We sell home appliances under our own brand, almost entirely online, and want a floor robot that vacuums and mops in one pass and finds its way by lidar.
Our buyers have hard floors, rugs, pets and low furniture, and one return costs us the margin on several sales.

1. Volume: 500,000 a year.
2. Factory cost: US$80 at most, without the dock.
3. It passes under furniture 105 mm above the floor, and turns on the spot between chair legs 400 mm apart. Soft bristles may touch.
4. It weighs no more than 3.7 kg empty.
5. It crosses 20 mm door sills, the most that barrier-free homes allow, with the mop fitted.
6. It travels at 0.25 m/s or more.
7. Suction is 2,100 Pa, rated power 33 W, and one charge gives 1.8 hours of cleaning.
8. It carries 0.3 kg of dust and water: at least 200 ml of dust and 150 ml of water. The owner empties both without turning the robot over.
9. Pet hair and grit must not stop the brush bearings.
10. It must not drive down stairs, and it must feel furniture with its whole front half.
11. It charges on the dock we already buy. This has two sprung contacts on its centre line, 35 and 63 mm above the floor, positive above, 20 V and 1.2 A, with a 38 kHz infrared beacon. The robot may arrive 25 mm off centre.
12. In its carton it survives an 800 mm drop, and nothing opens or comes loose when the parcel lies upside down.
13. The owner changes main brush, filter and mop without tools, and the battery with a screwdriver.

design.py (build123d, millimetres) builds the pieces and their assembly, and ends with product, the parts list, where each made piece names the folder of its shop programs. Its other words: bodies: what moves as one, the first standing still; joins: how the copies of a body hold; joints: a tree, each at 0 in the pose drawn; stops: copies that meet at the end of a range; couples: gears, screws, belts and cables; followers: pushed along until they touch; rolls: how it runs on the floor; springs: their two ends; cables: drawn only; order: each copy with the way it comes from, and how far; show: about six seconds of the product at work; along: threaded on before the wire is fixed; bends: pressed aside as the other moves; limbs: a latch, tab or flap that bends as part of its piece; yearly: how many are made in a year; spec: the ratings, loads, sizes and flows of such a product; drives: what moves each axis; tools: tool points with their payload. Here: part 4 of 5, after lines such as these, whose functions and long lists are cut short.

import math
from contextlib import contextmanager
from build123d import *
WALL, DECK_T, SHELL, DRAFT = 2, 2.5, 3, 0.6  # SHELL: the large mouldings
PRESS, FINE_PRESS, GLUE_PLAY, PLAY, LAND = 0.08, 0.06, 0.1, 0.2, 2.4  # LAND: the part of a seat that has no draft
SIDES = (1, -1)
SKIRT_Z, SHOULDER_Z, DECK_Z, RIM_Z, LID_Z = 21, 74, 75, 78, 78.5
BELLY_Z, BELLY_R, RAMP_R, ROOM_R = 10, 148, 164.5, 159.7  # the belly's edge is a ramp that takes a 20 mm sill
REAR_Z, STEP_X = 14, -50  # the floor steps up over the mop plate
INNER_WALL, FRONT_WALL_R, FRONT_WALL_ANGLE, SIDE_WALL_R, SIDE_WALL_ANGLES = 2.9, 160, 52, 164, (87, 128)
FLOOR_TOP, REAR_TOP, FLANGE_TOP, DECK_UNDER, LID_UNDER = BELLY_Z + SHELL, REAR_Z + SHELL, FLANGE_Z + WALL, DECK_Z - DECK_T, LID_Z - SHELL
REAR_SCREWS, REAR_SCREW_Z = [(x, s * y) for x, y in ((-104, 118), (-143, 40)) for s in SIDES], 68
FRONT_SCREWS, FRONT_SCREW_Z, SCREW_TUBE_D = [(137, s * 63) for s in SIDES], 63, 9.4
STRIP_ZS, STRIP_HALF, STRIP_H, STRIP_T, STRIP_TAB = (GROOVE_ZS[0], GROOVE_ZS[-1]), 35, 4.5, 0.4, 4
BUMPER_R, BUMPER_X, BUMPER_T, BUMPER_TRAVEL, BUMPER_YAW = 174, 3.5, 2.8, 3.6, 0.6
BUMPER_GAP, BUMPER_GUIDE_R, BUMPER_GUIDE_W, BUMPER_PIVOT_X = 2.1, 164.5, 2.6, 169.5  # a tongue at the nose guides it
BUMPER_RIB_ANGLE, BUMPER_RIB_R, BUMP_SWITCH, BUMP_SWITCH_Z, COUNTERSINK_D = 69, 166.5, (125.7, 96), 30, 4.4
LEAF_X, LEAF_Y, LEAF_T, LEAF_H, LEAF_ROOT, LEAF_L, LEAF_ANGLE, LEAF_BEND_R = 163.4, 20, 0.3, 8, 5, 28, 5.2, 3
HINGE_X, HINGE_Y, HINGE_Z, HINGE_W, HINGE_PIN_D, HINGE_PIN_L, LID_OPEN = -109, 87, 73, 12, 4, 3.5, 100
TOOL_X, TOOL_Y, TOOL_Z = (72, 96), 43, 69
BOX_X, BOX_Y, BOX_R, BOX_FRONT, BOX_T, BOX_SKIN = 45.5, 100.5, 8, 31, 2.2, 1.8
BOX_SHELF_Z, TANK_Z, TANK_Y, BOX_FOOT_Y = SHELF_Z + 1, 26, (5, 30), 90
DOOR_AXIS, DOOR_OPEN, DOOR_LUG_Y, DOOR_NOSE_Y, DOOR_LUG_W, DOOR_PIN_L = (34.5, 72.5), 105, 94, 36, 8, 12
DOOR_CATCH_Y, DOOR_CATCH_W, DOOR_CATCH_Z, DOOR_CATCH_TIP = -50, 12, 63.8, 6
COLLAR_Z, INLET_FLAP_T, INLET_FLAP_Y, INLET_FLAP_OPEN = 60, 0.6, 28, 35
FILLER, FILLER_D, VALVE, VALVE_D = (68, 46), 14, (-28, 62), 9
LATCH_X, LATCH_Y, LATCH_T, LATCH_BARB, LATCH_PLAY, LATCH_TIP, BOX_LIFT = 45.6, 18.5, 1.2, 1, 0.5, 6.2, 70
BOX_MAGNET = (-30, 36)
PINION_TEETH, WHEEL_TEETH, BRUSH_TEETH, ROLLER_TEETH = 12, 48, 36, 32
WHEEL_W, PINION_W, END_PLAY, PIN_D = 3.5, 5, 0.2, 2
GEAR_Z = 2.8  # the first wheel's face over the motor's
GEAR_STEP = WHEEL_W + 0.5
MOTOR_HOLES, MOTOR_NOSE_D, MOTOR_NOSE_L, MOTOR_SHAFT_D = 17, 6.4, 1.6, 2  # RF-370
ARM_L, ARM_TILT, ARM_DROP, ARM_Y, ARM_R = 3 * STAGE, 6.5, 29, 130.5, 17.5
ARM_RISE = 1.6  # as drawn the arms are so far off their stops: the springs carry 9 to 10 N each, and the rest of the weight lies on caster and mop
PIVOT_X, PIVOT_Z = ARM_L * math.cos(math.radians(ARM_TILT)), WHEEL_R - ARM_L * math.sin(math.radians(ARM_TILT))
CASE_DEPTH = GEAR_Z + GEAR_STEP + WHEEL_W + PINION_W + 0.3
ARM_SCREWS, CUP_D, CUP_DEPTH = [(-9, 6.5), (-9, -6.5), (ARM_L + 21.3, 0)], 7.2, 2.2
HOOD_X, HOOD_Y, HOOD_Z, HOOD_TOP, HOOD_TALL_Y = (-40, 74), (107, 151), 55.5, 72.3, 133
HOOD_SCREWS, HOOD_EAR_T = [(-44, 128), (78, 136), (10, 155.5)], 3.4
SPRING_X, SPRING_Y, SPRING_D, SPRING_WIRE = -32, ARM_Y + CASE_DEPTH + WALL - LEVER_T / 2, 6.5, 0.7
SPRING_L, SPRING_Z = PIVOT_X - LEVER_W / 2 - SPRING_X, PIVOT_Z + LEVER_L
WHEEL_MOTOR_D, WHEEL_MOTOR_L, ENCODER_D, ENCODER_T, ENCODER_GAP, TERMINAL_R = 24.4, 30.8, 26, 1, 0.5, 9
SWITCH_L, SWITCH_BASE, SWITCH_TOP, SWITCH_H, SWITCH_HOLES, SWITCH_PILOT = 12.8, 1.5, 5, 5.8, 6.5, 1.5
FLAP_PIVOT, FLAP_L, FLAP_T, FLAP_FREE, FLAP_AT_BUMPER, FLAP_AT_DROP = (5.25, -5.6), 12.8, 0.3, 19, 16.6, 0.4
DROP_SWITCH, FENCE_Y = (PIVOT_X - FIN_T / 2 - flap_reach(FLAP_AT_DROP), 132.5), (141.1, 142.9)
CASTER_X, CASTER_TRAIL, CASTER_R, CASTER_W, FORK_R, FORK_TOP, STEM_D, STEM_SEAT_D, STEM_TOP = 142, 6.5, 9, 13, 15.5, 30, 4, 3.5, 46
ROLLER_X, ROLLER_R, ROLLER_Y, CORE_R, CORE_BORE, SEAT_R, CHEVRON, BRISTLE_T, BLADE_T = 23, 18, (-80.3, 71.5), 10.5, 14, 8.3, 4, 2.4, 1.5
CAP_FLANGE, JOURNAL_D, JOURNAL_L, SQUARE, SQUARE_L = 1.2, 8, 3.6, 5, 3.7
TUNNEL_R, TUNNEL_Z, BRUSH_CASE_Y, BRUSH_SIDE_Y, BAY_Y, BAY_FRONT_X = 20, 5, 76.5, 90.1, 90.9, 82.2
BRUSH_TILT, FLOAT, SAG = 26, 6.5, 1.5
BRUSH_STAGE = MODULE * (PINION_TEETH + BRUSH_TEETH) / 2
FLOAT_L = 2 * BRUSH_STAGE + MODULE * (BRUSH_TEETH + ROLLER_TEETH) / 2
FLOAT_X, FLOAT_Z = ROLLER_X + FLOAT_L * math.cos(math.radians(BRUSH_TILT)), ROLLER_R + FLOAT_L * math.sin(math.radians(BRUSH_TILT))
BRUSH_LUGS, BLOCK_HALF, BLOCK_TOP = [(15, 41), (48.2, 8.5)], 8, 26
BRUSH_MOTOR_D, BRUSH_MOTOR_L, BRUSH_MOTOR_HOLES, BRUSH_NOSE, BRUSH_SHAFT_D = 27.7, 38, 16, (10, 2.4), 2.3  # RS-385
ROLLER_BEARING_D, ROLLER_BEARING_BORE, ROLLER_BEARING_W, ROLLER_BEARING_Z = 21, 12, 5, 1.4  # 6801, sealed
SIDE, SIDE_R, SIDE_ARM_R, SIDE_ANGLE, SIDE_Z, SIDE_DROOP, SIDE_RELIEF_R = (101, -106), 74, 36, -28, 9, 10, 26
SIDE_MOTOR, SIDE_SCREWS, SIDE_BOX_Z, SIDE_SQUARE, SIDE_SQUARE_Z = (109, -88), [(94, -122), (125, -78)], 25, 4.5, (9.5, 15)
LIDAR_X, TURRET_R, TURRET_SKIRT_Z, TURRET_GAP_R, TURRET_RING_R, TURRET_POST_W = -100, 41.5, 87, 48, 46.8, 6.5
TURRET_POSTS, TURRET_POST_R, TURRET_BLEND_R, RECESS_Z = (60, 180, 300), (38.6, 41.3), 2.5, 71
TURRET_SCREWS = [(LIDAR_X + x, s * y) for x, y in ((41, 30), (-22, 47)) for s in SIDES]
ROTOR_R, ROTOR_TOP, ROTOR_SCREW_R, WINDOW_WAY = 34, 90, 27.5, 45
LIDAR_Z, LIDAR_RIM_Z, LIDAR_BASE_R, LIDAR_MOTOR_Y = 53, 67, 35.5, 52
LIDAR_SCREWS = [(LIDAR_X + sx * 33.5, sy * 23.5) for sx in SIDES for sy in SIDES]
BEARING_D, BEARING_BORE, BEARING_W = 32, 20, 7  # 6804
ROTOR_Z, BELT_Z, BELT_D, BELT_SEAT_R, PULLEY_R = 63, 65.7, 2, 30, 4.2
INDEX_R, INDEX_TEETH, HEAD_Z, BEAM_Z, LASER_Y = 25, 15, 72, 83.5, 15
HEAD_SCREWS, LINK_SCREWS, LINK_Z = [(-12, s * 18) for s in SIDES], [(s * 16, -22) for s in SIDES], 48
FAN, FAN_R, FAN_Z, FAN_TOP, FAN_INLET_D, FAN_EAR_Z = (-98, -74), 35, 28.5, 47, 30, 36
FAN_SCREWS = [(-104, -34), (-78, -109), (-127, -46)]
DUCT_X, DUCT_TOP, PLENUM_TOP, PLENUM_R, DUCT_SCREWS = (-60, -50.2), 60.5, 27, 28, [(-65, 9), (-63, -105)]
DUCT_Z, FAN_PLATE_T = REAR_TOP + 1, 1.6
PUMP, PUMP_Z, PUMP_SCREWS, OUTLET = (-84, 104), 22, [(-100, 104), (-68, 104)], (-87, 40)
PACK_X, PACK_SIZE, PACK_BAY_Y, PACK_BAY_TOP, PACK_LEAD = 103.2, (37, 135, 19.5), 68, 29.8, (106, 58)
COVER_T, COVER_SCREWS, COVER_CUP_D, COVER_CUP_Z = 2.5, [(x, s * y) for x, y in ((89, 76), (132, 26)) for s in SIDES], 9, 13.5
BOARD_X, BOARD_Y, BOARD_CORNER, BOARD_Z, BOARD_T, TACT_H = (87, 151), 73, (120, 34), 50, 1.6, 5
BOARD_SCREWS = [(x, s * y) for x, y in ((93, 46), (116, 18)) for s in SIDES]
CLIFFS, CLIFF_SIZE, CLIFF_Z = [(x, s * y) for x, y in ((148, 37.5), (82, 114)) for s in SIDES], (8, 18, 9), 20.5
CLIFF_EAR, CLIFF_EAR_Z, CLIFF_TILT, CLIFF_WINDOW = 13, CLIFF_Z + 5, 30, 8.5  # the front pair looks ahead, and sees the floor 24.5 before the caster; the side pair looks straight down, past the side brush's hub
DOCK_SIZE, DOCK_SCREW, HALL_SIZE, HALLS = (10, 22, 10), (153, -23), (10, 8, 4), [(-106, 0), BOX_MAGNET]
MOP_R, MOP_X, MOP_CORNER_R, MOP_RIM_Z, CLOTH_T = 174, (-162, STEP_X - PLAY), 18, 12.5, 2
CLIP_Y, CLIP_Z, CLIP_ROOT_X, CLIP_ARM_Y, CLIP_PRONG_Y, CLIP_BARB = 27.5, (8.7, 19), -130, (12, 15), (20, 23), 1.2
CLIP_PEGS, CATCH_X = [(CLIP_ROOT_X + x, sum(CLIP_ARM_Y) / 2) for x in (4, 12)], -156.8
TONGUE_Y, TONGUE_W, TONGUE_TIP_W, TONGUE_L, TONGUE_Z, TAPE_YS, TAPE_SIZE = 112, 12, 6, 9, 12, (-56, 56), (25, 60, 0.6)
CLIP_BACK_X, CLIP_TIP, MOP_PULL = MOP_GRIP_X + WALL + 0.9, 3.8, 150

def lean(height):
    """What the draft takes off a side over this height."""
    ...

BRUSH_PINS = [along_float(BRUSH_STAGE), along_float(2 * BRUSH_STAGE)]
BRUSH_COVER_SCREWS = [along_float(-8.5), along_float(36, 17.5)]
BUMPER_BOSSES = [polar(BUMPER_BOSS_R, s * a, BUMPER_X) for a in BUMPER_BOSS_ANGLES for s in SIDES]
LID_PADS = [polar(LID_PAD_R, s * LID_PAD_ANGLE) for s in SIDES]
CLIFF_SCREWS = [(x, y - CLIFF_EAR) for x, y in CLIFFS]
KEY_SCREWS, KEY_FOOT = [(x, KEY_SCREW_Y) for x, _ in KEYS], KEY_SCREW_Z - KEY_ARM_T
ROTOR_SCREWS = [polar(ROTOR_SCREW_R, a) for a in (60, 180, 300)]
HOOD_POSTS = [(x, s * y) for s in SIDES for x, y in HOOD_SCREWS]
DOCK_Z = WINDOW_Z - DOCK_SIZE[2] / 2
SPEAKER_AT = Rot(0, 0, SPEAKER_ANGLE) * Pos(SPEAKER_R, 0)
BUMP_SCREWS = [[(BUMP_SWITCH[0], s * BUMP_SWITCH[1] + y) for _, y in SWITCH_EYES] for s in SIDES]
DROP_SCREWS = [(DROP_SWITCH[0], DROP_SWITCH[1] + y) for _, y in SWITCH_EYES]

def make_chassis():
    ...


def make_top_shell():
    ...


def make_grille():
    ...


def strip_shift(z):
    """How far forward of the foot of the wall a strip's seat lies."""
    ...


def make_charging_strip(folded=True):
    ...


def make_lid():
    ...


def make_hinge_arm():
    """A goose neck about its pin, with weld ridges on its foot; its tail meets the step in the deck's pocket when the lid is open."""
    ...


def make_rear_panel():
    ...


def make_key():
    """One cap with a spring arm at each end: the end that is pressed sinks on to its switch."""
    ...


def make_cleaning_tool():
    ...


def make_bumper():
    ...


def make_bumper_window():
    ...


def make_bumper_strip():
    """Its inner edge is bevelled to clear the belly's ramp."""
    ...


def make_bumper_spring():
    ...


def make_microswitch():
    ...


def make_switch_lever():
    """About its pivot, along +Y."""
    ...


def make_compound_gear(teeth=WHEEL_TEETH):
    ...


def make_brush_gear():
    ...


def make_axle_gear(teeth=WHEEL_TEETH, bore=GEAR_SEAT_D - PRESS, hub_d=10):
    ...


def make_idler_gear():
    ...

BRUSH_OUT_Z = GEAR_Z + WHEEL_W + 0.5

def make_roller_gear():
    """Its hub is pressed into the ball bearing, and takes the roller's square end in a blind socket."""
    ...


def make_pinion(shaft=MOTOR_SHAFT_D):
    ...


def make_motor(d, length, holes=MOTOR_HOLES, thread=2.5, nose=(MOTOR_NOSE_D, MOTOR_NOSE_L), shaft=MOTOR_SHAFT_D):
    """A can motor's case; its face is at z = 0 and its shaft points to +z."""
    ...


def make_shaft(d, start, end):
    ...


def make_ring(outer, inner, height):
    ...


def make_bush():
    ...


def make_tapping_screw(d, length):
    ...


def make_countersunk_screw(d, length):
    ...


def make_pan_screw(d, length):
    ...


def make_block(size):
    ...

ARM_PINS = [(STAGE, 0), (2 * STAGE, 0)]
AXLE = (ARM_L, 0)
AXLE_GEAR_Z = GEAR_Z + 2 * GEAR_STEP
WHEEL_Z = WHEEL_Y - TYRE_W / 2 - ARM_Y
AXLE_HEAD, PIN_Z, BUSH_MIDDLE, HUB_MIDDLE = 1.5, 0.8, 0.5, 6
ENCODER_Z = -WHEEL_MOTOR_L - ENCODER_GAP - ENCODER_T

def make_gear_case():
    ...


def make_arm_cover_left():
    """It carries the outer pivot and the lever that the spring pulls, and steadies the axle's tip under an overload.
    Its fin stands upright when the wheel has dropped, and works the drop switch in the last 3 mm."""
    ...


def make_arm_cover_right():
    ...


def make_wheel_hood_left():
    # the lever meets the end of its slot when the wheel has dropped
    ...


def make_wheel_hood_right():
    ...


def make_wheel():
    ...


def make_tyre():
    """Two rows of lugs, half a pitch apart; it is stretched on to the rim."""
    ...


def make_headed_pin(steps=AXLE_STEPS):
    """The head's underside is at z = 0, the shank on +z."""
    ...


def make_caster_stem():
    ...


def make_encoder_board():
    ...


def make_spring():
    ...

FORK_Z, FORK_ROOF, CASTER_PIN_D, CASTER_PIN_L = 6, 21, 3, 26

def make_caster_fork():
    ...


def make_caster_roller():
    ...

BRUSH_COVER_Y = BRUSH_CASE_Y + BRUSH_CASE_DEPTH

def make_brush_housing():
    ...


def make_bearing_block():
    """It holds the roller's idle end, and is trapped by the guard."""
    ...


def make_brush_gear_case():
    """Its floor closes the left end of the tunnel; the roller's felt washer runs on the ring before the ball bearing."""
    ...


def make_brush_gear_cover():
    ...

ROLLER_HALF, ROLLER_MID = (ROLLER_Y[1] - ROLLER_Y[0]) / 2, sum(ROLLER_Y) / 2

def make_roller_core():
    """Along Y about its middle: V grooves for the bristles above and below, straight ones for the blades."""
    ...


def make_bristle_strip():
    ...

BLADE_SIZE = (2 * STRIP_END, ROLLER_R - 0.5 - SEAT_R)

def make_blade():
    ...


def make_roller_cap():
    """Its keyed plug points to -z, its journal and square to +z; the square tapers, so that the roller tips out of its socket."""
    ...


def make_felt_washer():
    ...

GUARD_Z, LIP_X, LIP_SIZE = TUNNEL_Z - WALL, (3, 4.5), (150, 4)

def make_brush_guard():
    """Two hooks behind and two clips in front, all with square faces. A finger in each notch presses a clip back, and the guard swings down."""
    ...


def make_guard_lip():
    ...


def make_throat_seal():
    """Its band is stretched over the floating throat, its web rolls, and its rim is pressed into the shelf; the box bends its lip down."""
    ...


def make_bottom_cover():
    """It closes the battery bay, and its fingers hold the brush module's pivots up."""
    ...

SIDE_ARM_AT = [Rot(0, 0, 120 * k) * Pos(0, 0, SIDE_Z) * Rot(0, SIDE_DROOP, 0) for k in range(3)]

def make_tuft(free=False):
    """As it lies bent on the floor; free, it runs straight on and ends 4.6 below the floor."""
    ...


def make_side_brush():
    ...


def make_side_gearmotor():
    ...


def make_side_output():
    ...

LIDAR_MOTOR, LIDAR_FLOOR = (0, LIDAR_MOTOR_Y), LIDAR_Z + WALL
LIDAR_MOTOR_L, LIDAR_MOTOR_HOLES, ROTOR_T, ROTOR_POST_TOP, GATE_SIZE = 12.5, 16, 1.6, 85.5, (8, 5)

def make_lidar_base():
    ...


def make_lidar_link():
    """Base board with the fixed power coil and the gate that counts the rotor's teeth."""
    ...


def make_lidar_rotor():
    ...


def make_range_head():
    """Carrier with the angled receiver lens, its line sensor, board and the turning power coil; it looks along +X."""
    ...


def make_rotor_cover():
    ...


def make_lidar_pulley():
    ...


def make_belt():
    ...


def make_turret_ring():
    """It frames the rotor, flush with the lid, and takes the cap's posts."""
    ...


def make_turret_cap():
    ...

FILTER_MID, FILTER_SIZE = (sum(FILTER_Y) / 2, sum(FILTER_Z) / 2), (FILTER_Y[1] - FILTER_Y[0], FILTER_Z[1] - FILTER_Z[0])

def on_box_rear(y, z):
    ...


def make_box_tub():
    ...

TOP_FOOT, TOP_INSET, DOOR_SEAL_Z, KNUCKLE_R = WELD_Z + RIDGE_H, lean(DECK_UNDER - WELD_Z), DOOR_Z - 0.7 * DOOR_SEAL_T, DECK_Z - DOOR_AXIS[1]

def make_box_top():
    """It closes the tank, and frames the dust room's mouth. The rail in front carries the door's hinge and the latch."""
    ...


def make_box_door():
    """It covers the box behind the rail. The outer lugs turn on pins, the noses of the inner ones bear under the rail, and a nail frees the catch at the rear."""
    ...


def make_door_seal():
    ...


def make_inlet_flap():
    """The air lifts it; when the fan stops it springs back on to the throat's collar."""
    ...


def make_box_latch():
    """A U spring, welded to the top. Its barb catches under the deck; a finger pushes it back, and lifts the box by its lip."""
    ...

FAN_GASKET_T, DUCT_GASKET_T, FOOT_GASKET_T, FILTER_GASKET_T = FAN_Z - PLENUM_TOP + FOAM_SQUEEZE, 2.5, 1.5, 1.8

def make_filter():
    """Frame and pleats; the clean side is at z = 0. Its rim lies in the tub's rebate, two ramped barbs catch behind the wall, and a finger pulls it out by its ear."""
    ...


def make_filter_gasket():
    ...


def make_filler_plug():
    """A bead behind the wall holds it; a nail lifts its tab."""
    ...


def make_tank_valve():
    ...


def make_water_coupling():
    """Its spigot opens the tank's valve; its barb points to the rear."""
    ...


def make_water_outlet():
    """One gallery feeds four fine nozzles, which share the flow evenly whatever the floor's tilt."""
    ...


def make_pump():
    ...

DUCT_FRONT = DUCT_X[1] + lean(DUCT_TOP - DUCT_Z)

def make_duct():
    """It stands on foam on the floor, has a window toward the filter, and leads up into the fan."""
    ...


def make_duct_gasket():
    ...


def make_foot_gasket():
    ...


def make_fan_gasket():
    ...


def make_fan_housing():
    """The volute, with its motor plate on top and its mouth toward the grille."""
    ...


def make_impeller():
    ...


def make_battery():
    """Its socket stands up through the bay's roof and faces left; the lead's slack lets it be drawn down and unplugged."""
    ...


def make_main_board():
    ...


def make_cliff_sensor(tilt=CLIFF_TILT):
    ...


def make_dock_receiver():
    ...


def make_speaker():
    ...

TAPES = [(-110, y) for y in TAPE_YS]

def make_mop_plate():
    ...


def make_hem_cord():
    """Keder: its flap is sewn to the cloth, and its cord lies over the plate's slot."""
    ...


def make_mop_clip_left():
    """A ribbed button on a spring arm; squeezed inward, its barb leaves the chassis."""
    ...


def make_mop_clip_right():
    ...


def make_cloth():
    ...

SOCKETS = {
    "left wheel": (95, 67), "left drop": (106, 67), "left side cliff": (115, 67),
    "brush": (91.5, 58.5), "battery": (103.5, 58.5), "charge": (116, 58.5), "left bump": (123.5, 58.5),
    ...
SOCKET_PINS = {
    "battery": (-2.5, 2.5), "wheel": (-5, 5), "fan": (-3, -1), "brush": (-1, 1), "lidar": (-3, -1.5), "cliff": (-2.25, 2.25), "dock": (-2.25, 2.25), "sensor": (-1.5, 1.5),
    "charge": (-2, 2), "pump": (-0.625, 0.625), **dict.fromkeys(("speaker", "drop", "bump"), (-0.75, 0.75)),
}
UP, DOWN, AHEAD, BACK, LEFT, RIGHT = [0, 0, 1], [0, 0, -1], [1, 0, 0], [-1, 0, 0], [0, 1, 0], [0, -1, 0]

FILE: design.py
FLIP, TO_LEFT, TO_AHEAD = Rot(180, 0, 0), Rot(-90, 0, 0), Plane.YZ.location
ARM_AT = [Plane((PIVOT_X, s * ARM_Y, PIVOT_Z), (-math.cos(math.radians(ARM_TILT)), 0, math.sin(math.radians(ARM_TILT))), (0, s, 0)).location for s in SIDES]
BRUSH_AT = Plane((FLOAT_X, BRUSH_CASE_Y, FLOAT_Z), (-math.cos(math.radians(BRUSH_TILT)), 0, -math.sin(math.radians(BRUSH_TILT))), LEFT).location
ROLLER_AT, LIDAR_AT, BUMPER_AT = Pos(ROLLER_X, ROLLER_MID, ROLLER_R), Pos(LIDAR_X, 0), Pos(BUMPER_X, 0)
CORE_AT = ROLLER_AT * FLIP  # the point of each V trails, so that the bristles lead the dirt to the throat in the middle
ROTOR_AT, SIDE_AT = LIDAR_AT * Rot(0, 0, WINDOW_WAY), Pos(*SIDE) * Rot(0, 0, SIDE_ANGLE)
LEAF_AT = [Pos(LEAF_X, s * LEAF_Y, FLANGE_TOP + LEAF_H / 2) * Rot(90 - 90 * s, 0, 0) for s in SIDES]
BUMP_SWITCH_AT = [Pos(BUMP_SWITCH[0], s * BUMP_SWITCH[1], BUMP_SWITCH_Z + SWITCH_H / 2) * Rot(90 - 90 * s, 0, 0) * Pos(0, 0, -SWITCH_H / 2) for s in SIDES]
DROP_SWITCH_AT = [Pos(DROP_SWITCH[0], s * DROP_SWITCH[1], HOOD_Z + SWITCH_H / 2) * Rot(90 - 90 * s, 0, 0) * Pos(0, 0, -SWITCH_H / 2) for s in SIDES]
FLAP_AT = [at * Pos(*FLAP_PIVOT) * Rot(0, 0, -angle) for places, angle in ((BUMP_SWITCH_AT, FLAP_AT_BUMPER), (DROP_SWITCH_AT, FLAP_FREE)) for at in places]
on_brush = lambda at, y: Pos(at[0], y, at[1]) * TO_LEFT

CASE_SCREWS = {
    "side drive": [Pos(*at, SIDE_BOX_Z + WALL) for at in SIDE_SCREWS],
    "dock receiver": [Pos(*DOCK_SCREW, DOCK_Z + WALL)],
    "hoods": [Pos(*at, PIVOT_Z + HOOD_EAR_T) for at in HOOD_POSTS],
    "cover": [Pos(*at, COVER_CUP_Z - WALL) * FLIP for at in COVER_SCREWS],
    "duct": [Pos(*at, PLENUM_TOP) for at in DUCT_SCREWS],
    "fan": [Pos(*at, FAN_EAR_Z + WALL) for at in FAN_SCREWS],
    "pump": [Pos(*at, PUMP_Z + 4 + WALL) for at in PUMP_SCREWS],
    "lidar": [Pos(*at, LIDAR_FLOOR) for at in LIDAR_SCREWS],
    "board": [Pos(*at, BOARD_Z + BOARD_T) for at in BOARD_SCREWS],
    "shell rear": [Pos(*at, REAR_SCREW_Z + WALL) for at in REAR_SCREWS],
    "shell front": [Pos(*at, FRONT_SCREW_Z - WALL) * FLIP for at in FRONT_SCREWS],
    "side brush": [Pos(*SIDE, 7) * FLIP],
}
SMALL_SCREWS = {
    "left arm": [ARM_AT[0] * Pos(*at, CASE_DEPTH + WALL - CUP_DEPTH) for at in ARM_SCREWS],
    "right arm": [ARM_AT[1] * Pos(*at, CASE_DEPTH + WALL - CUP_DEPTH) for at in ARM_SCREWS],
    "brush case": [on_brush(at, BRUSH_CASE_Y + WALL) for at in BRUSH_LUGS],
    "brush cover": [on_brush(at, BRUSH_SIDE_Y - CUP_DEPTH) for at in BRUSH_COVER_SCREWS],
    "link": [LIDAR_AT * Pos(*at, LINK_Z) * FLIP for at in LINK_SCREWS],
    "head": [ROTOR_AT * Pos(*at, HEAD_Z + 1.6) for at in HEAD_SCREWS],
    "rotor cover": [ROTOR_AT * Pos(*at, ROTOR_POST_TOP + 2) for at in ROTOR_SCREWS],
    "key": [Pos(*at, KEY_FOOT) * FLIP for at in KEY_SCREWS],
    "turret": [Pos(*at, RECESS_Z + 1.6) for at in TURRET_SCREWS],
    "cliff sensors": [Pos(*at, CLIFF_EAR_Z + WALL) for at in CLIFF_SCREWS],
    "mop clips": [Pos(CLIP_PEGS[1][0], s * CLIP_PEGS[1][1], CLIP_Z[0] + WALL) for s in SIDES],
}
SWITCH_SCREWS = [(*at, BUMP_SWITCH_Z + SWITCH_H) for pair in BUMP_SCREWS for at in pair] + [(x, s * y, HOOD_Z + SWITCH_H) for s in SIDES for x, y in DROP_SCREWS]

if __name__ == "__main__":
    case_screw, small_screw, spring_screw, motor_screw, lidar_screw = make_tapping_screw(2.9, 9.5), make_tapping_screw(2.2, 6.5), make_tapping_screw(2.2, 5), make_pan_screw(2.5, 5), make_pan_screw(2, 4)
    switch_screw, bumper_screw, lid_magnet = make_tapping_screw(2, 10), make_countersunk_screw(2.2, 6.5), make_shaft(6, 0, 2)
    strip, hinge_arm, leaf, switch, lever = make_charging_strip(), make_hinge_arm(), make_bumper_spring(), make_microswitch(), make_switch_lever()
    gear_case, compound_gear, axle_gear, pinion, wheel, tyre, axle, spring = make_gear_case(), make_compound_gear(), make_axle_gear(), make_pinion(), make_wheel(), make_tyre(), make_headed_pin(), make_spring()
    wheel_motor, wheel_shaft = make_motor(WHEEL_MOTOR_D, WHEEL_MOTOR_L), make_shaft(MOTOR_SHAFT_D, ENCODER_Z - 4.2, GEAR_Z + WHEEL_W + 0.3)
    encoder_board, encoder_magnet, bush = make_encoder_board(), make_ring(11, MOTOR_SHAFT_D + GLUE_PLAY / 2, 2.5), make_bush()
    long_pin, short_pin, door_pin, magnet = make_shaft(PIN_D, 0, 16), make_shaft(PIN_D, 0, 12), make_shaft(PIN_D, 0, DOOR_PIN_L), make_shaft(6, 0, 3)
    bristles, blade, roller_cap, felt, tuft = make_bristle_strip(), make_blade(), make_roller_cap(), make_felt_washer(), make_tuft()
    cliff, side_cliff, hall, tape = make_cliff_sensor(), make_cliff_sensor(0), make_block(HALL_SIZE), make_block(TAPE_SIZE)

    assembly = Compound(children=[
        make_chassis(),  # Chassis-1
        make_top_shell(),  # Top shell-1
        make_grille(),  # Grille-1
        *[Pos(strip_shift(z), 0, z) * strip for z in STRIP_ZS],  # Charging strip
        make_lid(),  # Lid-1
        *[Pos(HINGE_X, s * HINGE_Y, HINGE_Z) * Rot(90, 0, 0) * hinge_arm for s in SIDES],  # Hinge arm
        make_rear_panel(),  # Rear panel-1
        make_key(),  # Key-1
        Pos(0, 0, TOOL_Z) * make_cleaning_tool(),  # Cleaning tool-1
        make_bottom_cover(),  # Bottom cover-1
        BUMPER_AT * make_bumper(),  # Bumper-1
        BUMPER_AT * make_bumper_window(),  # Bumper window-1
        BUMPER_AT * make_bumper_strip(),  # Bumper strip-1
        *[at * leaf for at in LEAF_AT],  # Bumper spring
        *[at * switch for at in BUMP_SWITCH_AT + DROP_SWITCH_AT],  # Microswitch
        *[at * lever for at in FLAP_AT],  # Microswitch lever
        make_wheel_hood_left(),  # Left wheel hood-1
        make_wheel_hood_right(),  # Right wheel hood-1
        ARM_AT[0] * make_arm_cover_left(),  # Left arm cover-1
        ARM_AT[1] * make_arm_cover_right(),  # Right arm cover-1
        *[at * gear_case for at in ARM_AT],  # Gear case
        *[at * wheel_motor for at in ARM_AT],  # Wheel motor
        *[at * wheel_shaft for at in ARM_AT],  # Wheel motor rotor
        *[at * Pos(0, 0, ENCODER_Z + ENCODER_T) * FLIP * encoder_board for at in ARM_AT],  # Encoder board
        *[at * Pos(0, 0, ENCODER_Z - 4.1) * encoder_magnet for at in ARM_AT],  # Encoder magnet
        *[at * Pos(0, 0, GEAR_Z - 0.2) * pinion for at in ARM_AT],  # Pinion
        *[at * Pos(*pin, PIN_Z) * long_pin for at in ARM_AT for pin in ARM_PINS],  # Gear pin
        *[at * Pos(*ARM_PINS[0], GEAR_Z) * compound_gear for at in ARM_AT],  # First gear
        *[at * Pos(*ARM_PINS[1], GEAR_Z + GEAR_STEP) * compound_gear for at in ARM_AT],  # Second gear
        *[at * Pos(*AXLE, AXLE_GEAR_Z) * axle_gear for at in ARM_AT],  # Axle gear
        *[at * Pos(*AXLE) * bush for at in ARM_AT],  # Bush
        *[at * Pos(*AXLE, WHEEL_Z + AXLE_HEAD) * axle for at in ARM_AT],  # Axle
        *[at * Pos(*AXLE, WHEEL_Z) * wheel for at in ARM_AT],  # Wheel
        *[at * Pos(*AXLE, WHEEL_Z) * tyre for at in ARM_AT],  # Tyre
        *[Pos(SPRING_X, s * SPRING_Y, SPRING_Z) * Rot(0, 90, 0) * spring for s in SIDES],  # Wheel spring
        Pos(CASTER_X, 0) * make_caster_fork(),  # Caster fork-1
        Pos(CASTER_X, 0, STEM_TOP + END_PLAY) * FLIP * make_caster_stem(),  # Caster stem-1
        Pos(CASTER_X - CASTER_TRAIL, 0, CASTER_R) * TO_LEFT * make_caster_roller(),  # Caster roller-1
        Pos(CASTER_X - CASTER_TRAIL, -CASTER_PIN_L / 2, CASTER_R) * TO_LEFT * make_shaft(CASTER_PIN_D, 0, CASTER_PIN_L),  # Caster pin-1
        make_brush_housing(),  # Brush housing-1
        make_brush_gear_case(),  # Brush gear case-1
        make_brush_gear_cover(),  # Brush gear cover-1
        BRUSH_AT * make_motor(BRUSH_MOTOR_D, BRUSH_MOTOR_L, BRUSH_MOTOR_HOLES, 2.5, BRUSH_NOSE, BRUSH_SHAFT_D),  # Brush motor-1
        BRUSH_AT * make_shaft(BRUSH_SHAFT_D, -BRUSH_MOTOR_L, GEAR_Z + WHEEL_W + 0.3),  # Brush motor rotor-1
        BRUSH_AT * Pos(0, 0, GEAR_Z - 0.2) * make_pinion(BRUSH_SHAFT_D),  # Brush pinion-1
        *[on_brush(at, BRUSH_CASE_Y + PIN_Z) * short_pin for at in BRUSH_PINS],  # Brush gear pin
        BRUSH_AT * Pos(BRUSH_STAGE, 0, GEAR_Z) * make_brush_gear(),  # Brush gear-1
        BRUSH_AT * Pos(2 * BRUSH_STAGE, 0, BRUSH_OUT_Z) * make_idler_gear(),  # Idler gear-1
        BRUSH_AT * Pos(FLOAT_L, 0, BRUSH_OUT_Z) * make_roller_gear(),  # Roller gear-1
        BRUSH_AT * Pos(FLOAT_L, 0, ROLLER_BEARING_Z) * make_ring(ROLLER_BEARING_D, 14.9, ROLLER_BEARING_W),  # Roller bearing outer ring-1
        BRUSH_AT * Pos(FLOAT_L, 0, ROLLER_BEARING_Z) * make_ring(14.8, ROLLER_BEARING_BORE, ROLLER_BEARING_W),  # Roller bearing inner ring-1
        CORE_AT * make_roller_core(),  # Roller core-1
        *[CORE_AT * Rot(0, a, 0) * bristles for a in (180, 0)],  # Bristle strip
        *[ROLLER_AT * Rot(0, a, 0) * Pos(SEAT_R + BLADE_SIZE[1] / 2, 0, -BLADE_T / 2) * Rot(0, 0, 90) * blade for a in (0, 180)],  # Roller blade
        *[ROLLER_AT * Rot(-90 * s, 0, 0) * Pos(0, 0, ROLLER_HALF) * Rot(0, 0, 45 - 45 * s) * roller_cap for s in SIDES],  # Roller cap
        *[ROLLER_AT * Rot(-90 * s, 0, 0) * Pos(0, 0, ROLLER_HALF + CAP_FLANGE) * felt for s in SIDES],  # Felt washer
        make_bearing_block(),  # Bearing block-1
        make_brush_guard(),  # Brush guard-1
        Pos(LIP_X[0], ROLLER_MID, GUARD_Z + 1.2 - LIP_SIZE[1] / 2) * TO_AHEAD * make_guard_lip(),  # Guard lip-1
        make_throat_seal(),  # Throat seal-1
        Pos(*SIDE) * make_side_gearmotor(),  # Side gearmotor-1
        SIDE_AT * make_side_output(),  # Side gearmotor output-1
        SIDE_AT * make_side_brush(),  # Side brush-1
        *[SIDE_AT * at * tuft for at in SIDE_ARM_AT],  # Bristle tuft
        LIDAR_AT * make_lidar_base(),  # Lidar base-1
        LIDAR_AT * make_lidar_link(),  # Lidar link-1
        LIDAR_AT * Pos(0, 0, LIDAR_FLOOR) * make_ring(BEARING_D, 23.9, BEARING_W),  # Bearing outer ring-1
        LIDAR_AT * Pos(0, 0, LIDAR_FLOOR) * make_ring(23.8, BEARING_BORE, BEARING_W),  # Bearing inner ring-1
        ROTOR_AT * make_lidar_rotor(),  # Lidar rotor-1
        ROTOR_AT * make_range_head(),  # Range head-1
        ROTOR_AT * Pos(6, LASER_Y, BEAM_Z) * Rot(0, 90, 0) * make_ring(6, 2.5, 18),  # Laser barrel-1
        ROTOR_AT * make_rotor_cover(),  # Rotor cover-1
        LIDAR_AT * Pos(*LIDAR_MOTOR, LIDAR_Z) * Rot(0, 0, 90) * make_motor(WHEEL_MOTOR_D, LIDAR_MOTOR_L, LIDAR_MOTOR_HOLES, 2),  # Lidar motor-1
        LIDAR_AT * Pos(*LIDAR_MOTOR, LIDAR_Z) * make_shaft(MOTOR_SHAFT_D, -LIDAR_MOTOR_L, BELT_Z + 2 - LIDAR_Z),  # Lidar motor rotor-1
        LIDAR_AT * Pos(*LIDAR_MOTOR, BELT_Z) * make_lidar_pulley(),  # Lidar pulley-1
        LIDAR_AT * Pos(0, 0, BELT_Z) * make_belt(),  # Lidar belt-1
        LIDAR_AT * make_turret_ring(),  # Turret ring-1
        LIDAR_AT * make_turret_cap(),  # Turret cap-1
        make_box_tub(),  # Box tub-1
        make_box_top(),  # Box top-1
        make_box_door(),  # Box door-1
        *[Pos(DOOR_AXIS[0], s * (BOX_Y - 0.5), DOOR_AXIS[1]) * Rot(90 * s, 0, 0) * door_pin for s in SIDES],  # Door pin
        Pos(0, 0, DOOR_SEAL_Z) * make_door_seal(),  # Door seal-1
        Pos(0, 0, COLLAR_Z) * make_inlet_flap(),  # Inlet flap-1
        make_box_latch(),  # Box latch-1
        on_box_rear(*FILTER_MID) * make_filter(),  # Filter-1
        on_box_rear(*FILTER_MID) * Pos(0, 0, -FILTER_GASKET_T) * make_filter_gasket(),  # Filter gasket-1
        on_box_rear(*FILLER) * make_filler_plug(),  # Filler plug-1
        Pos(*VALVE, TANK_Z) * make_tank_valve(),  # Tank valve-1
        *[Pos(*at, z) * magnet for at, z in ((BOX_MAGNET, TANK_Z - 3), (HALLS[0], MOP_RIM_Z - 3), *((at, DECK_Z - 4) for at in LID_PADS))],  # Magnet
        *[Pos(*at, DECK_Z) * lid_magnet for at in LID_PADS],  # Lid magnet
        Pos(*VALVE, FLOOR_TOP) * make_water_coupling(),  # Water coupling-1
        Pos(*PUMP, PUMP_Z) * Rot(0, 0, -90) * make_pump(),  # Pump-1
        Pos(*OUTLET, REAR_Z) * make_water_outlet(),  # Water outlet-1
        make_duct(),  # Duct-1
        Pos(DUCT_FRONT - lean(FILTER_MID[1] - DUCT_Z), *FILTER_MID) * Rot(0, -DRAFT, 0) * TO_AHEAD * make_duct_gasket(),  # Duct gasket-1
        Pos(0, 0, DUCT_Z - FOOT_GASKET_T) * make_foot_gasket(),  # Foot gasket-1
        Pos(*FAN, PLENUM_TOP) * make_fan_gasket(),  # Fan gasket-1
        Pos(*FAN) * make_fan_housing(),  # Fan housing-1
        Pos(*FAN) * make_impeller(),  # Fan impeller-1
        Pos(PACK_X, 0, BELLY_Z) * make_battery(),  # Battery-1
        Pos(0, 0, BOARD_Z) * make_main_board(),  # Main board-1
        *[Pos(*at, CLIFF_Z) * cliff for at in CLIFFS[:2]],  # Cliff sensor
        *[Pos(*at, CLIFF_Z) * side_cliff for at in CLIFFS[2:]],  # Side cliff sensor
        *[Pos(*at, z) * hall for at, z in zip(HALLS, (REAR_TOP, FLOOR_TOP))],  # Hall switch

        Pos(FRONT_WALL_R + 1, 0, DOCK_Z) * make_dock_receiver(),  # Dock receiver-1
        SPEAKER_AT * Pos(0, 0, REAR_TOP) * make_speaker(),  # Speaker-1
        make_mop_plate(),  # Mop plate-1
        make_mop_clip_left(),  # Left mop clip-1
        make_mop_clip_right(),  # Right mop clip-1
        *[Pos(*at, CLOTH_T) * tape for at in TAPES],  # Hook and loop tape
        make_cloth(),  # Mop cloth-1
        make_hem_cord(),  # Hem cord-1
        *[at * case_screw for places in CASE_SCREWS.values() for at in places],  # Case screw
        *[at * small_screw for places in SMALL_SCREWS.values() for at in places],  # Small screw
        *[Pos(*at, SKIRT_Z) * FLIP * bumper_screw for at in BUMPER_BOSSES],  # Bumper screw
        *[Pos(*at) * switch_screw for at in SWITCH_SCREWS],  # Switch screw
        *[at * Pos(LEAF_T, 0) * TO_AHEAD * spring_screw for at in LEAF_AT],  # Spring screw
        *[at * Pos(0, s * holes / 2, WALL) * motor_screw for at, holes in zip((*ARM_AT, BRUSH_AT), (MOTOR_HOLES, MOTOR_HOLES, BRUSH_MOTOR_HOLES)) for s in SIDES],  # Motor screw
        *[LIDAR_AT * Pos(s * LIDAR_MOTOR_HOLES / 2, LIDAR_MOTOR_Y, LIDAR_FLOOR) * lidar_screw for s in SIDES],  # Lidar motor screw
    ])


# The product

BLACK, GLOSS, GREY, ORANGE, SMOKE, NATURAL = "#1b1a1a plastic", "#262626 gloss plastic", "#3a3b3d plastic", "#f0481a plastic", "#55524c clear", "#ece8dc plastic"
ACETAL = "acetal (POM)"


def made(material, finish, *names, **more):
    return {name: {"folder": name.lower().replace(" ", "_"), "material": material, "finish": finish, **more} for name in names}


def bought(what, finish, material, grams, **more):
    return {"bought": what, "finish": finish, "material": material, "grams": grams, **more}


def face_threads(d, pitch, holes):
    return [{"male": False, "d": d, "pitch": pitch, "from": [0, s * holes / 2, 0], "to": [0, s * holes / 2, -4]} for s in SIDES]


def copies(name, *numbers):
    return [f"{name}-{n}" for n in numbers or (1,)]


def ones(*names):
    return [f"{name}-1" for name in names]


def screws(use):
    name, table = ("Case screw", CASE_SCREWS) if use in CASE_SCREWS else ("Small screw", SMALL_SCREWS)
    uses = [u for u, places in table.items() for _ in places]
    return [f"{name}-{k + 1}" for k, u in enumerate(uses) if u == use]


def put(what, way=None, travel=100, **more):
    return {"put": [what] if isinstance(what, str) else what, **({"from": way, "travel": travel} if way else {}), **more}


def hinge(name, on, at, axis, **more):
    return {"name": name, "type": "hinge", "on": on, "moves": name, "at": list(at), "axis": axis, **more}


def cable(d, finish, *points, ends_on="frame", beside=0):
    """A run through the corners given, or so far beside them, each bent to a radius of three diameters or more."""
    points, aside = [Vector(*p) for p in points], Vector(beside, 0, 0)
    ways = [(b - a).normalized() for a, b in zip(points, points[1:])]
    through = [(points[0] + aside, ways[0])]
    for p, u, v in zip(points[1:], ways, ways[1:]):
        reach = max((3.2 * d + abs(beside)) * math.tan(math.radians(u.get_angle(v)) / 2), d)
        through.append((p - u * reach + aside, u))
        aside = aside.rotate(Axis((0, 0, 0), u.cross(v)), u.get_angle(v))
        through.append((p + v * reach + aside, v))
    through.append((points[-1] + aside, ways[-1]))
    bodies = ["frame"] * (len(through) - 1) + [ends_on]
    return {"d": d, "finish": finish, "through": [[body, [round(c, 2) for c in p], [round(c, 3) for c in way]] for body, (p, way) in zip(bodies, through)]}


def lead(socket, d, colour, z, *points, **more):
    """From its plug on the main board up to z, and on: feed and signal cores in one sleeve, and the black return beside it."""
    (x, y), cores = SOCKETS[socket], zip(SOCKET_PINS[socket.split()[-1]], (-0.6 * d, 0.6 * d), (colour, "black"))
    return [cable(d, f"{shade} plastic", (x + pin - aside, y, BOARD_Z + BOARD_T), (x, y, z), *points, beside=aside, **more) for pin, aside, shade in cores]


def over_hood(y, z):
    """The way to the rear, between the wheel and its spring."""
    return (84, math.copysign(112, y), z), (60, y, z), (-46, y, z)


def rear_lead(socket, d, colour, y, z, *points):
    return lead(socket, d, colour, z, *over_hood(y, z), *points)


WHEEL_MOTOR = "RF-370 DC motor 12 V, 5300 rpm, 3 mN m rated, with rear shaft"
BRUSH_MOTOR = "RS-385 DC motor 12 V 8 W, 10000 rpm, 6.5 mN m rated"
LIDAR_DRIVE = "RF-300 DC motor 5 V, 2200 rpm, 0.4 mN m rated, with knurled shaft end"
SIDE_DRIVE = "side brush gear motor 12 V 1 W, spur gearbox 50:1, 160 rpm"
BLOWER = "brushless fan motor with centrifugal blower 14.4 V 20 W, 2100 Pa, driver and speed output"
MICROSWITCH = "lever microswitch D2F 30 V 0.1 A"

pieces = {
    **made("ABS", BLACK, "Chassis", "Top shell", "Grille", "Bumper", "Bumper strip", "Bottom cover", "Mop plate", "Duct", "Cleaning tool", "Brush guard"),
    **made("ABS", GLOSS, "Lid", "Rear panel"),
    **made("ABS", GREY, "Left wheel hood", "Right wheel hood", "Wheel", "Brush housing"),
    **made("PC-ABS", GREY, "Gear case", "Left arm cover", "Right arm cover", "Brush gear case", "Brush gear cover"),
    **made("PC-ABS", BLACK, "Turret cap", "Turret ring", "Lidar base"),
    **made("PC-ABS", ORANGE, "Lidar rotor", "Rotor cover"),
    **made("PC", BLACK, "Key", "Hinge arm"),
    **made("PC", "#140c0e plastic", "Bumper window"),
    **made("PC", SMOKE, "Box tub", "Box top", "Box door", "Box latch"),
    **made(ACETAL, NATURAL, "First gear", "Axle gear", "Brush gear", "Roller gear"),
    **made(ACETAL, ORANGE, "Left mop clip", "Right mop clip", "Lidar pulley"),
    **made(ACETAL, GREY, "Bearing block", "Caster roller"),
    **made("PA6", NATURAL, "Idler gear"),
    **made("PA6-GF30", NATURAL, "Second gear"),
    **made("PA6", BLACK, "Caster fork", "Roller cap"),
    **made("ABS", ORANGE, "Roller core"),
    **made("TPE", "black rubber", "Tyre"),
    **made("TPU", "black rubber", "Side brush"),
    **made("silicone", "dark grey rubber", "Throat seal", "Filler plug", "Inlet flap"),
    **made("rubber EPDM", "black rubber", "Roller blade", "Guard lip"),
    **made("foam", "black foam", "Filter gasket", "Duct gasket", "Fan gasket", "Foot gasket", "Door seal"),
    **made("felt", "grey felt", "Felt washer"),
    **made("fabric", "#b4b2bc fabric", "Mop cloth"),
    **made("cold-heading steel C10C", "nickel", "Axle", "Caster stem"),
    **made("brass C260", "nickel", "Charging strip", set=True),
    **made("stainless spring steel 301", "stainless steel", "Bumper spring", flexible=True),
    **made("spring steel", "steel", "Wheel spring"),
    **made("FR4", "green plastic", "Main board", "Encoder board"),
    "Wheel motor": bought(WHEEL_MOTOR, "zinc steel", "steel", 54, threads=face_threads(2.5, 0.45, MOTOR_HOLES)),
    "Wheel motor rotor": bought(WHEEL_MOTOR, "steel", "steel", 1.1),
    "Brush motor": bought(BRUSH_MOTOR, "zinc steel", "steel", 84, threads=face_threads(2.5, 0.45, BRUSH_MOTOR_HOLES)),
    "Brush motor rotor": bought(BRUSH_MOTOR, "steel", "steel", 1.1),
    "Lidar motor": bought(LIDAR_DRIVE, "zinc steel", "steel", 22, threads=face_threads(2, 0.4, LIDAR_MOTOR_HOLES)),
    "Lidar motor rotor": bought(LIDAR_DRIVE, "steel", "steel", 0.7),
    "Side gearmotor": bought(SIDE_DRIVE, GREY, "ABS", 62),
    "Side gearmotor output": bought(SIDE_DRIVE, NATURAL, ACETAL, 3),
    "Fan housing": bought(BLOWER, BLACK, "PC-ABS", 135),
    "Fan impeller": bought(BLOWER, BLACK, "PC-ABS", 45),
    "Pump": bought("micro peristaltic pump 5 V 0.5 W, 1 to 3 ml/min", NATURAL, "PP", 32),
    "Pinion": bought("brass motor pinion, module 0.6, 12 teeth, bore 1.97", "brass", "brass C360", 1.4),
    "Brush pinion": bought("brass motor pinion, module 0.6, 12 teeth, bore 2.27", "brass", "brass C360", 1.3),
    "Encoder magnet": bought("eight-pole encoder magnet ring 11 x 2.5", "dark grey plastic", "ferrite", 0.9),
    "Bush": bought("oil-filled sintered bronze bush 5 x 8 x 15, flange 11 x 1", "bronze", "sintered bronze", 3.4),
    "Bearing outer ring": {"bought": "BEARING 6804"},
    "Bearing inner ring": {"bought": "BEARING 6804"},
    "Roller bearing outer ring": {"bought": "BEARING 6801"},
    "Roller bearing inner ring": {"bought": "BEARING 6801"},
    "Lidar belt": bought("round rubber belt, 2 mm cord, 220 long unstretched", "orange rubber", "rubber", 0.9),
    "Range head": bought("laser triangulation range head 5 V 0.6 W, with line sensor, power coil and optical data link", BLACK, "PC", 34),
    "Laser barrel": bought("laser triangulation range head 5 V 0.6 W, with line sensor, power coil and optical data link", "brass", "brass C360", 3.5),
    "Lidar link": bought("lidar base module 5 V 1 W, with power coil, optical gate and data receiver", "black plastic", "FR4", 14),
    "Battery": bought("lithium-ion pack, four 18650 cells, 14.8 V 3200 mAh, with protection board and 10 k thermistor (103AT)", "#c8372d plastic", "PVC", 210),
    "Cliff sensor": bought("infrared reflective cliff sensor 3.3 V, optics inclined 30 degrees", BLACK, "PC", 3),
    "Side cliff sensor": bought("infrared reflective cliff sensor 3.3 V, upright optics", BLACK, "PC", 3),
    "Hall switch": bought("Hall switch module 3.3 V", BLACK, "PC", 1),
    "Dock receiver": bought("twin infrared dock receiver 3.3 V, 38 kHz", BLACK, "PC", 4),
    "Speaker": bought("box speaker 8 ohm 1 W", BLACK, "ABS", 9),
    "Microswitch": bought(MICROSWITCH, BLACK, "PBT-GF30", 0.6),
    "Microswitch lever": bought(MICROSWITCH, "stainless steel", "stainless spring steel 301", 0.15),
    "Hem cord": bought("keder cord 3 mm with sewing flap, 276 long", "#b4b2bc plastic", "PVC", 4.5),
    "Bristle strip": bought("nylon strip brush 2.4 x 10 x 149", "black plastic", "PA6", 2.5),
    "Bristle tuft": bought("nylon bristle tuft, 45 long", "#c9c9cc plastic", "PA6", 0.3, flexible=True),
    "Filter": bought("pleated HEPA filter with mesh in an ABS frame with pull tab, 94 x 34 x 10", "white plastic", "ABS", 12),
    "Tank valve": bought("silicone cross-slit valve 9 mm", "grey rubber", "silicone", 0.4),
    "Water coupling": bought("elbow spigot with strainer for 2 mm hose", NATURAL, "ABS", 1),
    "Water outlet": bought("four-way anti-drip nozzle block, 0.3 mm jets, for 2 mm hose", NATURAL, "ABS", 2.2),
    "Hook and loop tape": bought("hook and loop tape 25 x 60, adhesive hook side, sew-on loop side", "black fabric", "fabric", 1),
    "Magnet": {"bought": "MAGNET 6x3"},
    "Lid magnet": {"bought": "MAGNET 6x2"},
    "Gear pin": {"bought": "ISO2338 2x16"},
    "Brush gear pin": {"bought": "ISO2338 2x12"},
    "Caster pin": bought("plain stainless dowel pin ISO 2338, 3 x 26", "stainless steel", "stainless steel 304", 1.4),
    "Door pin": bought("stainless hinge pin 2 x 12, knurled over 2 at its outer end", "stainless steel", "stainless steel 304", 0.3),
    "Case screw": {"bought": "TAPPING 2.9x9.5"},
    "Small screw": {"bought": "TAPPING 2.2x6.5"},
    "Spring screw": {"bought": "TAPPING 2.2x5"},
    "Switch screw": {"bought": "TAPPING 2x10"},
    "Bumper screw": bought("countersunk thread-forming screw 2.2 x 6.5", "zinc steel", "steel", 0.18, threads=[{"male": True, "d": 2.2, "pitch": -1, "from": [0, 0, -1.1], "to": [0, 0, -6.5]}]),
    # the motor screws come with a locking patch
    "Motor screw": {"bought": "ISO7045 M2.5x5"},
    "Lidar motor screw": {"bought": "ISO7045 M2x4"},
}

bumper_screws = copies("Bumper screw", *range(1, len(BUMPER_BOSSES) + 1))
bodies = {
    "frame": ones("Chassis"),
    "lid": ["Lid-1", *copies("Hinge arm", 1, 2), *copies("Lid magnet", 1, 2)],
    "box": ones("Box tub", "Box top", "Door seal", "Inlet flap", "Box latch", "Filter", "Filter gasket", "Filler plug", "Tank valve", "Magnet") + copies("Door pin", 1, 2),
    "box door": ones("Box door"),
    "mop": ones("Mop plate", "Left mop clip", "Right mop clip", "Mop cloth", "Hem cord") + ["Magnet-2", *copies("Hook and loop tape", 1, 2), *screws("mop clips")],
    "bumper": ones("Bumper", "Bumper window", "Bumper strip") + bumper_screws,
    "caster swivel": ones("Caster fork", "Caster stem", "Caster pin"),
    "caster roller": ones("Caster roller"),
    "brush float": ones("Brush housing", "Brush gear case", "Brush gear cover", "Brush motor", "Roller bearing outer ring", "Bearing block", "Brush guard", "Guard lip") + copies("Brush gear pin", 1, 2) + copies("Motor screw", 5, 6) + screws("brush case") + screws("brush cover"),
    "main brush": ones("Roller core", "Roller gear", "Roller bearing inner ring") + [c for name in ("Bristle strip", "Roller blade", "Roller cap", "Felt washer") for c in copies(name, 1, 2)],
    "brush idler": ones("Idler gear"),
    "brush gear": ones("Brush gear"),
    "brush motor": ones("Brush motor rotor", "Brush pinion"),
    "side brush": ones("Side brush", "Side gearmotor output") + copies("Bristle tuft", 1, 2, 3) + screws("side brush"),
    "lidar": ones("Lidar rotor", "Bearing inner ring", "Range head", "Laser barrel", "Rotor cover") + screws("head") + screws("rotor cover"),
    "lidar motor": ones("Lidar motor rotor", "Lidar pulley"),
    "fan": ones("Fan impeller"),
}
joints = [
    hinge("lid", "frame", (HINGE_X, 0, HINGE_Z), RIGHT, range=[0, LID_OPEN], holds_by="hand"),  # two pairs of magnets keep it shut, its weight keeps it open
    {"name": "box", "type": "slide", "on": "frame", "moves": "box", "at": [0, 0, DECK_Z], "axis": UP, "range": [0, BOX_LIFT], "comes_out": True,
     "after": {"lid": LID_OPEN, "box latch": LATCH_TIP}, "holds_by": "hand"},  # it is lifted by hand, and latches when it is home
    hinge("box door", "box", (DOOR_AXIS[0], 0, DOOR_AXIS[1]), LEFT, range=[0, DOOR_OPEN], after={"box": BOX_LIFT, "door catch": DOOR_CATCH_TIP}, holds_by=ones("Box door", "Box top")),  # its catch keeps it shut on the foam
    {"name": "mop", "type": "slide", "on": "frame", "moves": "mop", "at": [STEP_X, 0, TONGUE_Z], "axis": BACK, "range": [0, MOP_PULL], "comes_out": True,
     "after": {"left mop clip": CLIP_TIP, "right mop clip": CLIP_TIP}, "holds_by": ones("Left mop clip", "Chassis")},
    # a knock on one flank swings that end back and 1.8 inward about the nose, while the other stays on its stop: half the slide and all the yaw
    {"name": "bumper", "type": "turn-slide", "on": "frame", "moves": "bumper", "at": [BUMPER_PIVOT_X, 0, FLANGE_TOP], "axis": BACK, "about": UP,
     "range": {"slide": [0, BUMPER_TRAVEL], "turn": [-BUMPER_YAW, BUMPER_YAW]}, "after": {"bumper.slide": BUMPER_TRAVEL / 2}},
    hinge("caster swivel", "frame", (CASTER_X, 0, FORK_TOP), UP, holds_by="load"),
    hinge("caster roller", "caster swivel", (CASTER_X - CASTER_TRAIL, 0, CASTER_R), LEFT),
    hinge("brush float", "frame", (FLOAT_X, 0, FLOAT_Z), LEFT, range=[-SAG, FLOAT], holds_by="load", lifted=True),
    hinge("main brush", "brush float", (ROLLER_X, 0, ROLLER_R), LEFT),
    hinge("brush idler", "brush float", (BRUSH_PINS[1][0], BRUSH_COVER_Y - 3, BRUSH_PINS[1][1]), LEFT),
    hinge("brush gear", "brush float", (BRUSH_PINS[0][0], BRUSH_COVER_Y - 5, BRUSH_PINS[0][1]), LEFT),
    hinge("brush motor", "brush float", (FLOAT_X, BRUSH_CASE_Y, FLOAT_Z), LEFT),
    hinge("side brush", "frame", (*SIDE, SIDE_BOX_Z), UP),
    hinge("lidar", "frame", (LIDAR_X, 0, LIDAR_FLOOR + BEARING_W / 2), UP),
    hinge("lidar motor", "frame", (LIDAR_X, LIDAR_MOTOR_Y, LIDAR_Z), UP),
    hinge("fan", "frame", (*FAN, FAN_TOP), DOWN),
]
couples = [
    {"follows": "brush idler", "drive": "main brush", "ratio": -ROLLER_TEETH / BRUSH_TEETH, "between": ["Idler gear-1", "Roller gear-1"]},
    {"follows": "brush gear", "drive": "brush idler", "ratio": -BRUSH_TEETH / PINION_TEETH, "between": ["Brush gear-1", "Idler gear-1"]},
    {"follows": "brush motor", "drive": "brush gear", "ratio": -BRUSH_TEETH / PINION_TEETH, "between": ["Brush pinion-1", "Brush gear-1"]},
    {"follows": "lidar motor", "drive": "lidar", "between": ["Lidar pulley-1", "Lidar rotor-1"], "belt": "Lidar belt-1"},
]
drives = [
    {"joint": "main brush", "by": ones("Brush motor", "Brush motor rotor"), "rated": 0.044, "peak": 0.15, "speed": 7500, "brake": False},
    {"joint": "side brush", "by": ones("Side gearmotor", "Side gearmotor output"), "rated": 0.03, "peak": 0.1, "speed": 960, "brake": False},
    {"joint": "lidar", "by": ones("Lidar motor", "Lidar motor rotor"), "rated": 0.002, "peak": 0.006, "speed": 1800, "brake": False},
    {"joint": "fan", "by": ones("Fan housing", "Fan impeller"), "rated": 0.009, "peak": 0.015, "speed": 102000, "brake": False},
]
stops = [
    {"joint": "lid", "at": 0, "between": ones("Lid", "Top shell")},
    {"joint": "lid", "at": LID_OPEN, "between": ones("Hinge arm", "Top shell")},
    {"joint": "box", "at": 0, "between": ones("Box tub", "Chassis")},
    *({"joint": "box door", "at": at, "between": ones("Box door", "Box top")} for at in (0, DOOR_OPEN)),
    {"joint": "mop", "at": 0, "between": ones("Mop plate", "Chassis")},
    *({"joint": "bumper.slide", "at": at, "between": ones("Bumper", "Chassis")} for at in (0, BUMPER_TRAVEL)),
    {"joint": "brush float", "at": -SAG, "between": ones("Brush gear cover", "Bottom cover")},
    {"joint": "brush float", "at": FLOAT, "between": ones("Brush gear cover", "Chassis")},
]
pressed = {
    "Chassis-1": ones("Throat seal"),
    "Caster fork-1": ones("Caster stem", "Caster pin"),
    "Brush motor rotor-1": ones("Brush pinion"),
    "Brush gear case-1": ones("Roller bearing outer ring"),
    "Roller gear-1": ones("Roller bearing inner ring"),
    "Roller core-1": copies("Roller blade", 1, 2) + copies("Roller cap", 1, 2),
    "Lidar motor rotor-1": ones("Lidar pulley"),
    "Box tub-1": ones("Filler plug", "Tank valve"),
    "Box top-1": copies("Door pin", 1, 2),
    **{f"Roller cap-{n}": copies("Felt washer", n) for n in (1, 2)},
}
glued = {
    "Chassis-1": copies("Hall switch", 1, 2) + ones("Speaker", "Water coupling", "Water outlet"),
    "Top shell-1": copies("Magnet", 3, 4),
    "Lid-1": copies("Lid magnet", 1, 2),
    "Roller core-1": copies("Bristle strip", 1, 2),
    "Brush guard-1": ones("Guard lip"),
    "Lidar base-1": ones("Bearing outer ring"),
    "Lidar rotor-1": ones("Bearing inner ring"),
    "Box tub-1": ones("Magnet"),
    "Box top-1": ones("Door seal"),
    "Filter-1": ones("Filter gasket"),
    "Duct-1": ones("Duct gasket", "Fan gasket", "Foot gasket"),
    "Mop plate-1": ["Magnet-2", *copies("Hook and loop tape", 1, 2)],
}
joins = [
    # the welds are ultrasonic
    *([f"Hinge arm-{n}", "Lid-1", "weld"] for n in (1, 2)),
    ["Box top-1", "Box tub-1", "weld"], ["Box latch-1", "Box top-1", "weld"], ["Turret cap-1", "Turret ring-1", "weld"], ["Bumper window-1", "Bumper-1", "weld"],
    ["Rear panel-1", "Top shell-1", "snap"], ["Brush guard-1", "Brush housing-1", "snap"], ["Filter-1", "Box tub-1", "snap"],
    ["Cleaning tool-1", "Top shell-1", "rests"], ["Hem cord-1", "Mop cloth-1", "sew"],
    *([f"Charging strip-{n}", "Grille-1", "stake"] for n in (1, 2)),  # its tabs are folded over
    *([f"Bristle tuft-{n}", "Side brush-1", "overmould"] for n in (1, 2, 3)),
    *([f"Hook and loop tape-{n}", "Mop cloth-1", "sew"] for n in (1, 2)),
    *([copy, holder, "glue"] for holder, held in glued.items() for copy in held),
]
followers = []
for n, (name, presser, angle, at) in enumerate(zip(("left bump", "right bump", "left drop", "right drop"), ones("Bumper", "Bumper", "Left arm cover", "Right arm cover"), [FLAP_AT_BUMPER] * 2 + [FLAP_FREE] * 2, FLAP_AT), 1):
    lever_name, outward = f"{name} lever", [round(-c) for c in Plane(at).z_dir]
    bodies[lever_name] = copies("Microswitch lever", n)
    joints.append(hinge(lever_name, "frame", (at * Pos(0, 0, SWITCH_H / 2)).position, outward, range=[-angle, FLAP_FREE - angle]))
    followers.append({"joint": lever_name, "between": [f"Microswitch lever-{n}", presser], "toward": 1})
springs, arm_steps = [], []
for n, (s, side) in enumerate(zip(SIDES, ("left", "right")), 1):
    c = lambda name: f"{name}-{n}"
    arm, cover, hood, out, inward = f"{side} arm", f"{side.title()} arm cover-1", f"{side.title()} wheel hood-1", [0, s, 0], [0, -s, 0]
    pins, motor_screws = copies("Gear pin", 2 * n - 1, 2 * n), copies("Motor screw", 2 * n - 1, 2 * n)
    train = [(f"{side} wheel", AXLE, c("Axle gear")), (f"{side} second gear", ARM_PINS[1], c("Second gear")), (f"{side} first gear", ARM_PINS[0], c("First gear")), (f"{side} motor", (0, 0), c("Pinion"))]
    bodies[arm] = [c("Gear case"), cover, c("Wheel motor"), c("Encoder board"), c("Bush"), *pins, *motor_screws, *screws(arm)]
    bodies.update({name: [copy] for name, _, copy in train})
    bodies[f"{side} wheel"] += [c("Wheel"), c("Tyre"), c("Axle")]
    bodies[f"{side} motor"] += [c("Wheel motor rotor"), c("Encoder magnet")]
    joints.append(hinge(arm, "frame", (PIVOT_X, s * ARM_Y, PIVOT_Z), RIGHT, range=[-ARM_RISE, ARM_DROP], lifted=True))
    joints += [hinge(name, arm, (ARM_AT[n - 1] * Pos(*at, GEAR_Z)).position, LEFT) for name, at, _ in train]
    couples += [{"follows": b[0], "drive": a[0], "ratio": -WHEEL_TEETH / PINION_TEETH, "between": [b[2], a[2]]} for a, b in zip(train, train[1:])]
    drives.append({"joint": f"{side} wheel", "by": [c("Wheel motor"), c("Wheel motor rotor")], "rated": 0.13, "peak": 0.45, "speed": 492, "brake": False})
    stops += [{"joint": arm, "at": -ARM_RISE, "between": [c("Gear case"), hood]}, {"joint": arm, "at": ARM_DROP, "between": [cover, hood]}]
    springs.append({"copy": c("Wheel spring"), "from": ["frame", [SPRING_X, s * SPRING_Y, SPRING_Z]], "to": [arm, [SPRING_X + SPRING_L, s * SPRING_Y, SPRING_Z]]})
    pressed.update({c("Gear case"): [c("Bush")], c("Axle"): [c("Wheel"), c("Axle gear")], c("Wheel"): [c("Tyre")], c("Wheel motor rotor"): [c("Pinion")]})
    joins += [[c("Encoder board"), c("Wheel motor"), "solder"], [c("Encoder magnet"), c("Wheel motor rotor"), "glue"]]
    arm_steps += [
        {"group": f"{side} wheel", "steps": [put(c("Wheel")), put(c("Tyre"), inward, 25), put(c("Axle"), inward, 40)]},
        {"group": arm, "steps": [
            put(c("Gear case")), put(c("Bush"), inward, 40), put(pins, out, 25), put([c("Wheel motor"), c("Wheel motor rotor")], inward, 50), put(motor_screws, out, 25),
            put(c("Encoder board"), inward, 15), put(c("Encoder magnet"), inward, 10), put(c("Pinion"), out, 20), put(c("First gear"), out, 20), put(c("Second gear"), out, 20),
            put(f"@{side} wheel", inward, 60), put(c("Axle gear"), out, 15), put(cover, out, 15), put(screws(arm), out, 15)]},
        put(f"@{arm}", UP), put(hood, UP), put([f"Microswitch-{n + 2}", f"Microswitch lever-{n + 2}"], UP, 30),
    ]
joins += [[copy, holder, "press"] for holder, held in pressed.items() for copy in held]

order = [
    put("Chassis-1"),
    {"group": "caster", "steps": [put("Caster fork-1"), put("Caster roller-1", DOWN, 25), put("Caster pin-1", LEFT, 35)]},
    put("@caster", DOWN, 40), put("Caster stem-1", UP, 50),
    put([*copies("Cliff sensor", 1, 2), *copies("Side cliff sensor", 1, 2), *copies("Hall switch", 1, 2), *ones("Dock receiver", "Speaker", "Water coupling", "Water outlet")], UP),
    *(put([f"Microswitch-{n}", f"Microswitch lever-{n}"], UP) for n in (1, 2)), put(screws("cliff sensors") + copies("Switch screw", 1, 2, 3, 4), UP),
    put(copies("Bumper spring", 1, 2), AHEAD, 30), put(copies("Spring screw", 1, 2), AHEAD, 30),
    put(ones("Side gearmotor", "Side gearmotor output"), UP), put(screws("side drive") + screws("dock receiver"), UP),
    *arm_steps, put(screws("hoods") + copies("Switch screw", 5, 6, 7, 8), UP), put(copies("Wheel spring", 1, 2), UP, 30),
    {"group": "roller", "steps": [put("Roller core-1"), put("Bristle strip-1", UP, 15), put("Bristle strip-2", DOWN, 15), put("Roller blade-1", AHEAD, 15), put("Roller blade-2", BACK, 15),
                                  put("Roller cap-1", LEFT, 20), put("Roller cap-2", RIGHT, 20), put("Felt washer-1", LEFT, 15), put("Felt washer-2", RIGHT, 15), put("Bearing block-1", RIGHT, 15)]},
    {"group": "guard", "steps": [put("Brush guard-1"), put("Guard lip-1", DOWN, 10)]},
    {"group": "brush module", "steps": [
        put("Brush housing-1"), put("@roller", DOWN, 50), put("Brush gear case-1", LEFT, 30), put(screws("brush case"), LEFT, 25), put(copies("Brush gear pin", 1, 2), LEFT, 20),
        put(ones("Brush motor", "Brush motor rotor"), RIGHT, 30), put(copies("Motor screw", 5, 6), LEFT, 20), put("Brush pinion-1", LEFT, 20), put("Brush gear-1", LEFT, 20),
        put(ones("Roller bearing outer ring", "Roller bearing inner ring"), LEFT, 20), put("Idler gear-1", LEFT, 20), put("Roller gear-1", LEFT, 20), put("Brush gear cover-1", LEFT, 15), put(screws("brush cover"), LEFT, 15), put("@guard", DOWN, 20)]},
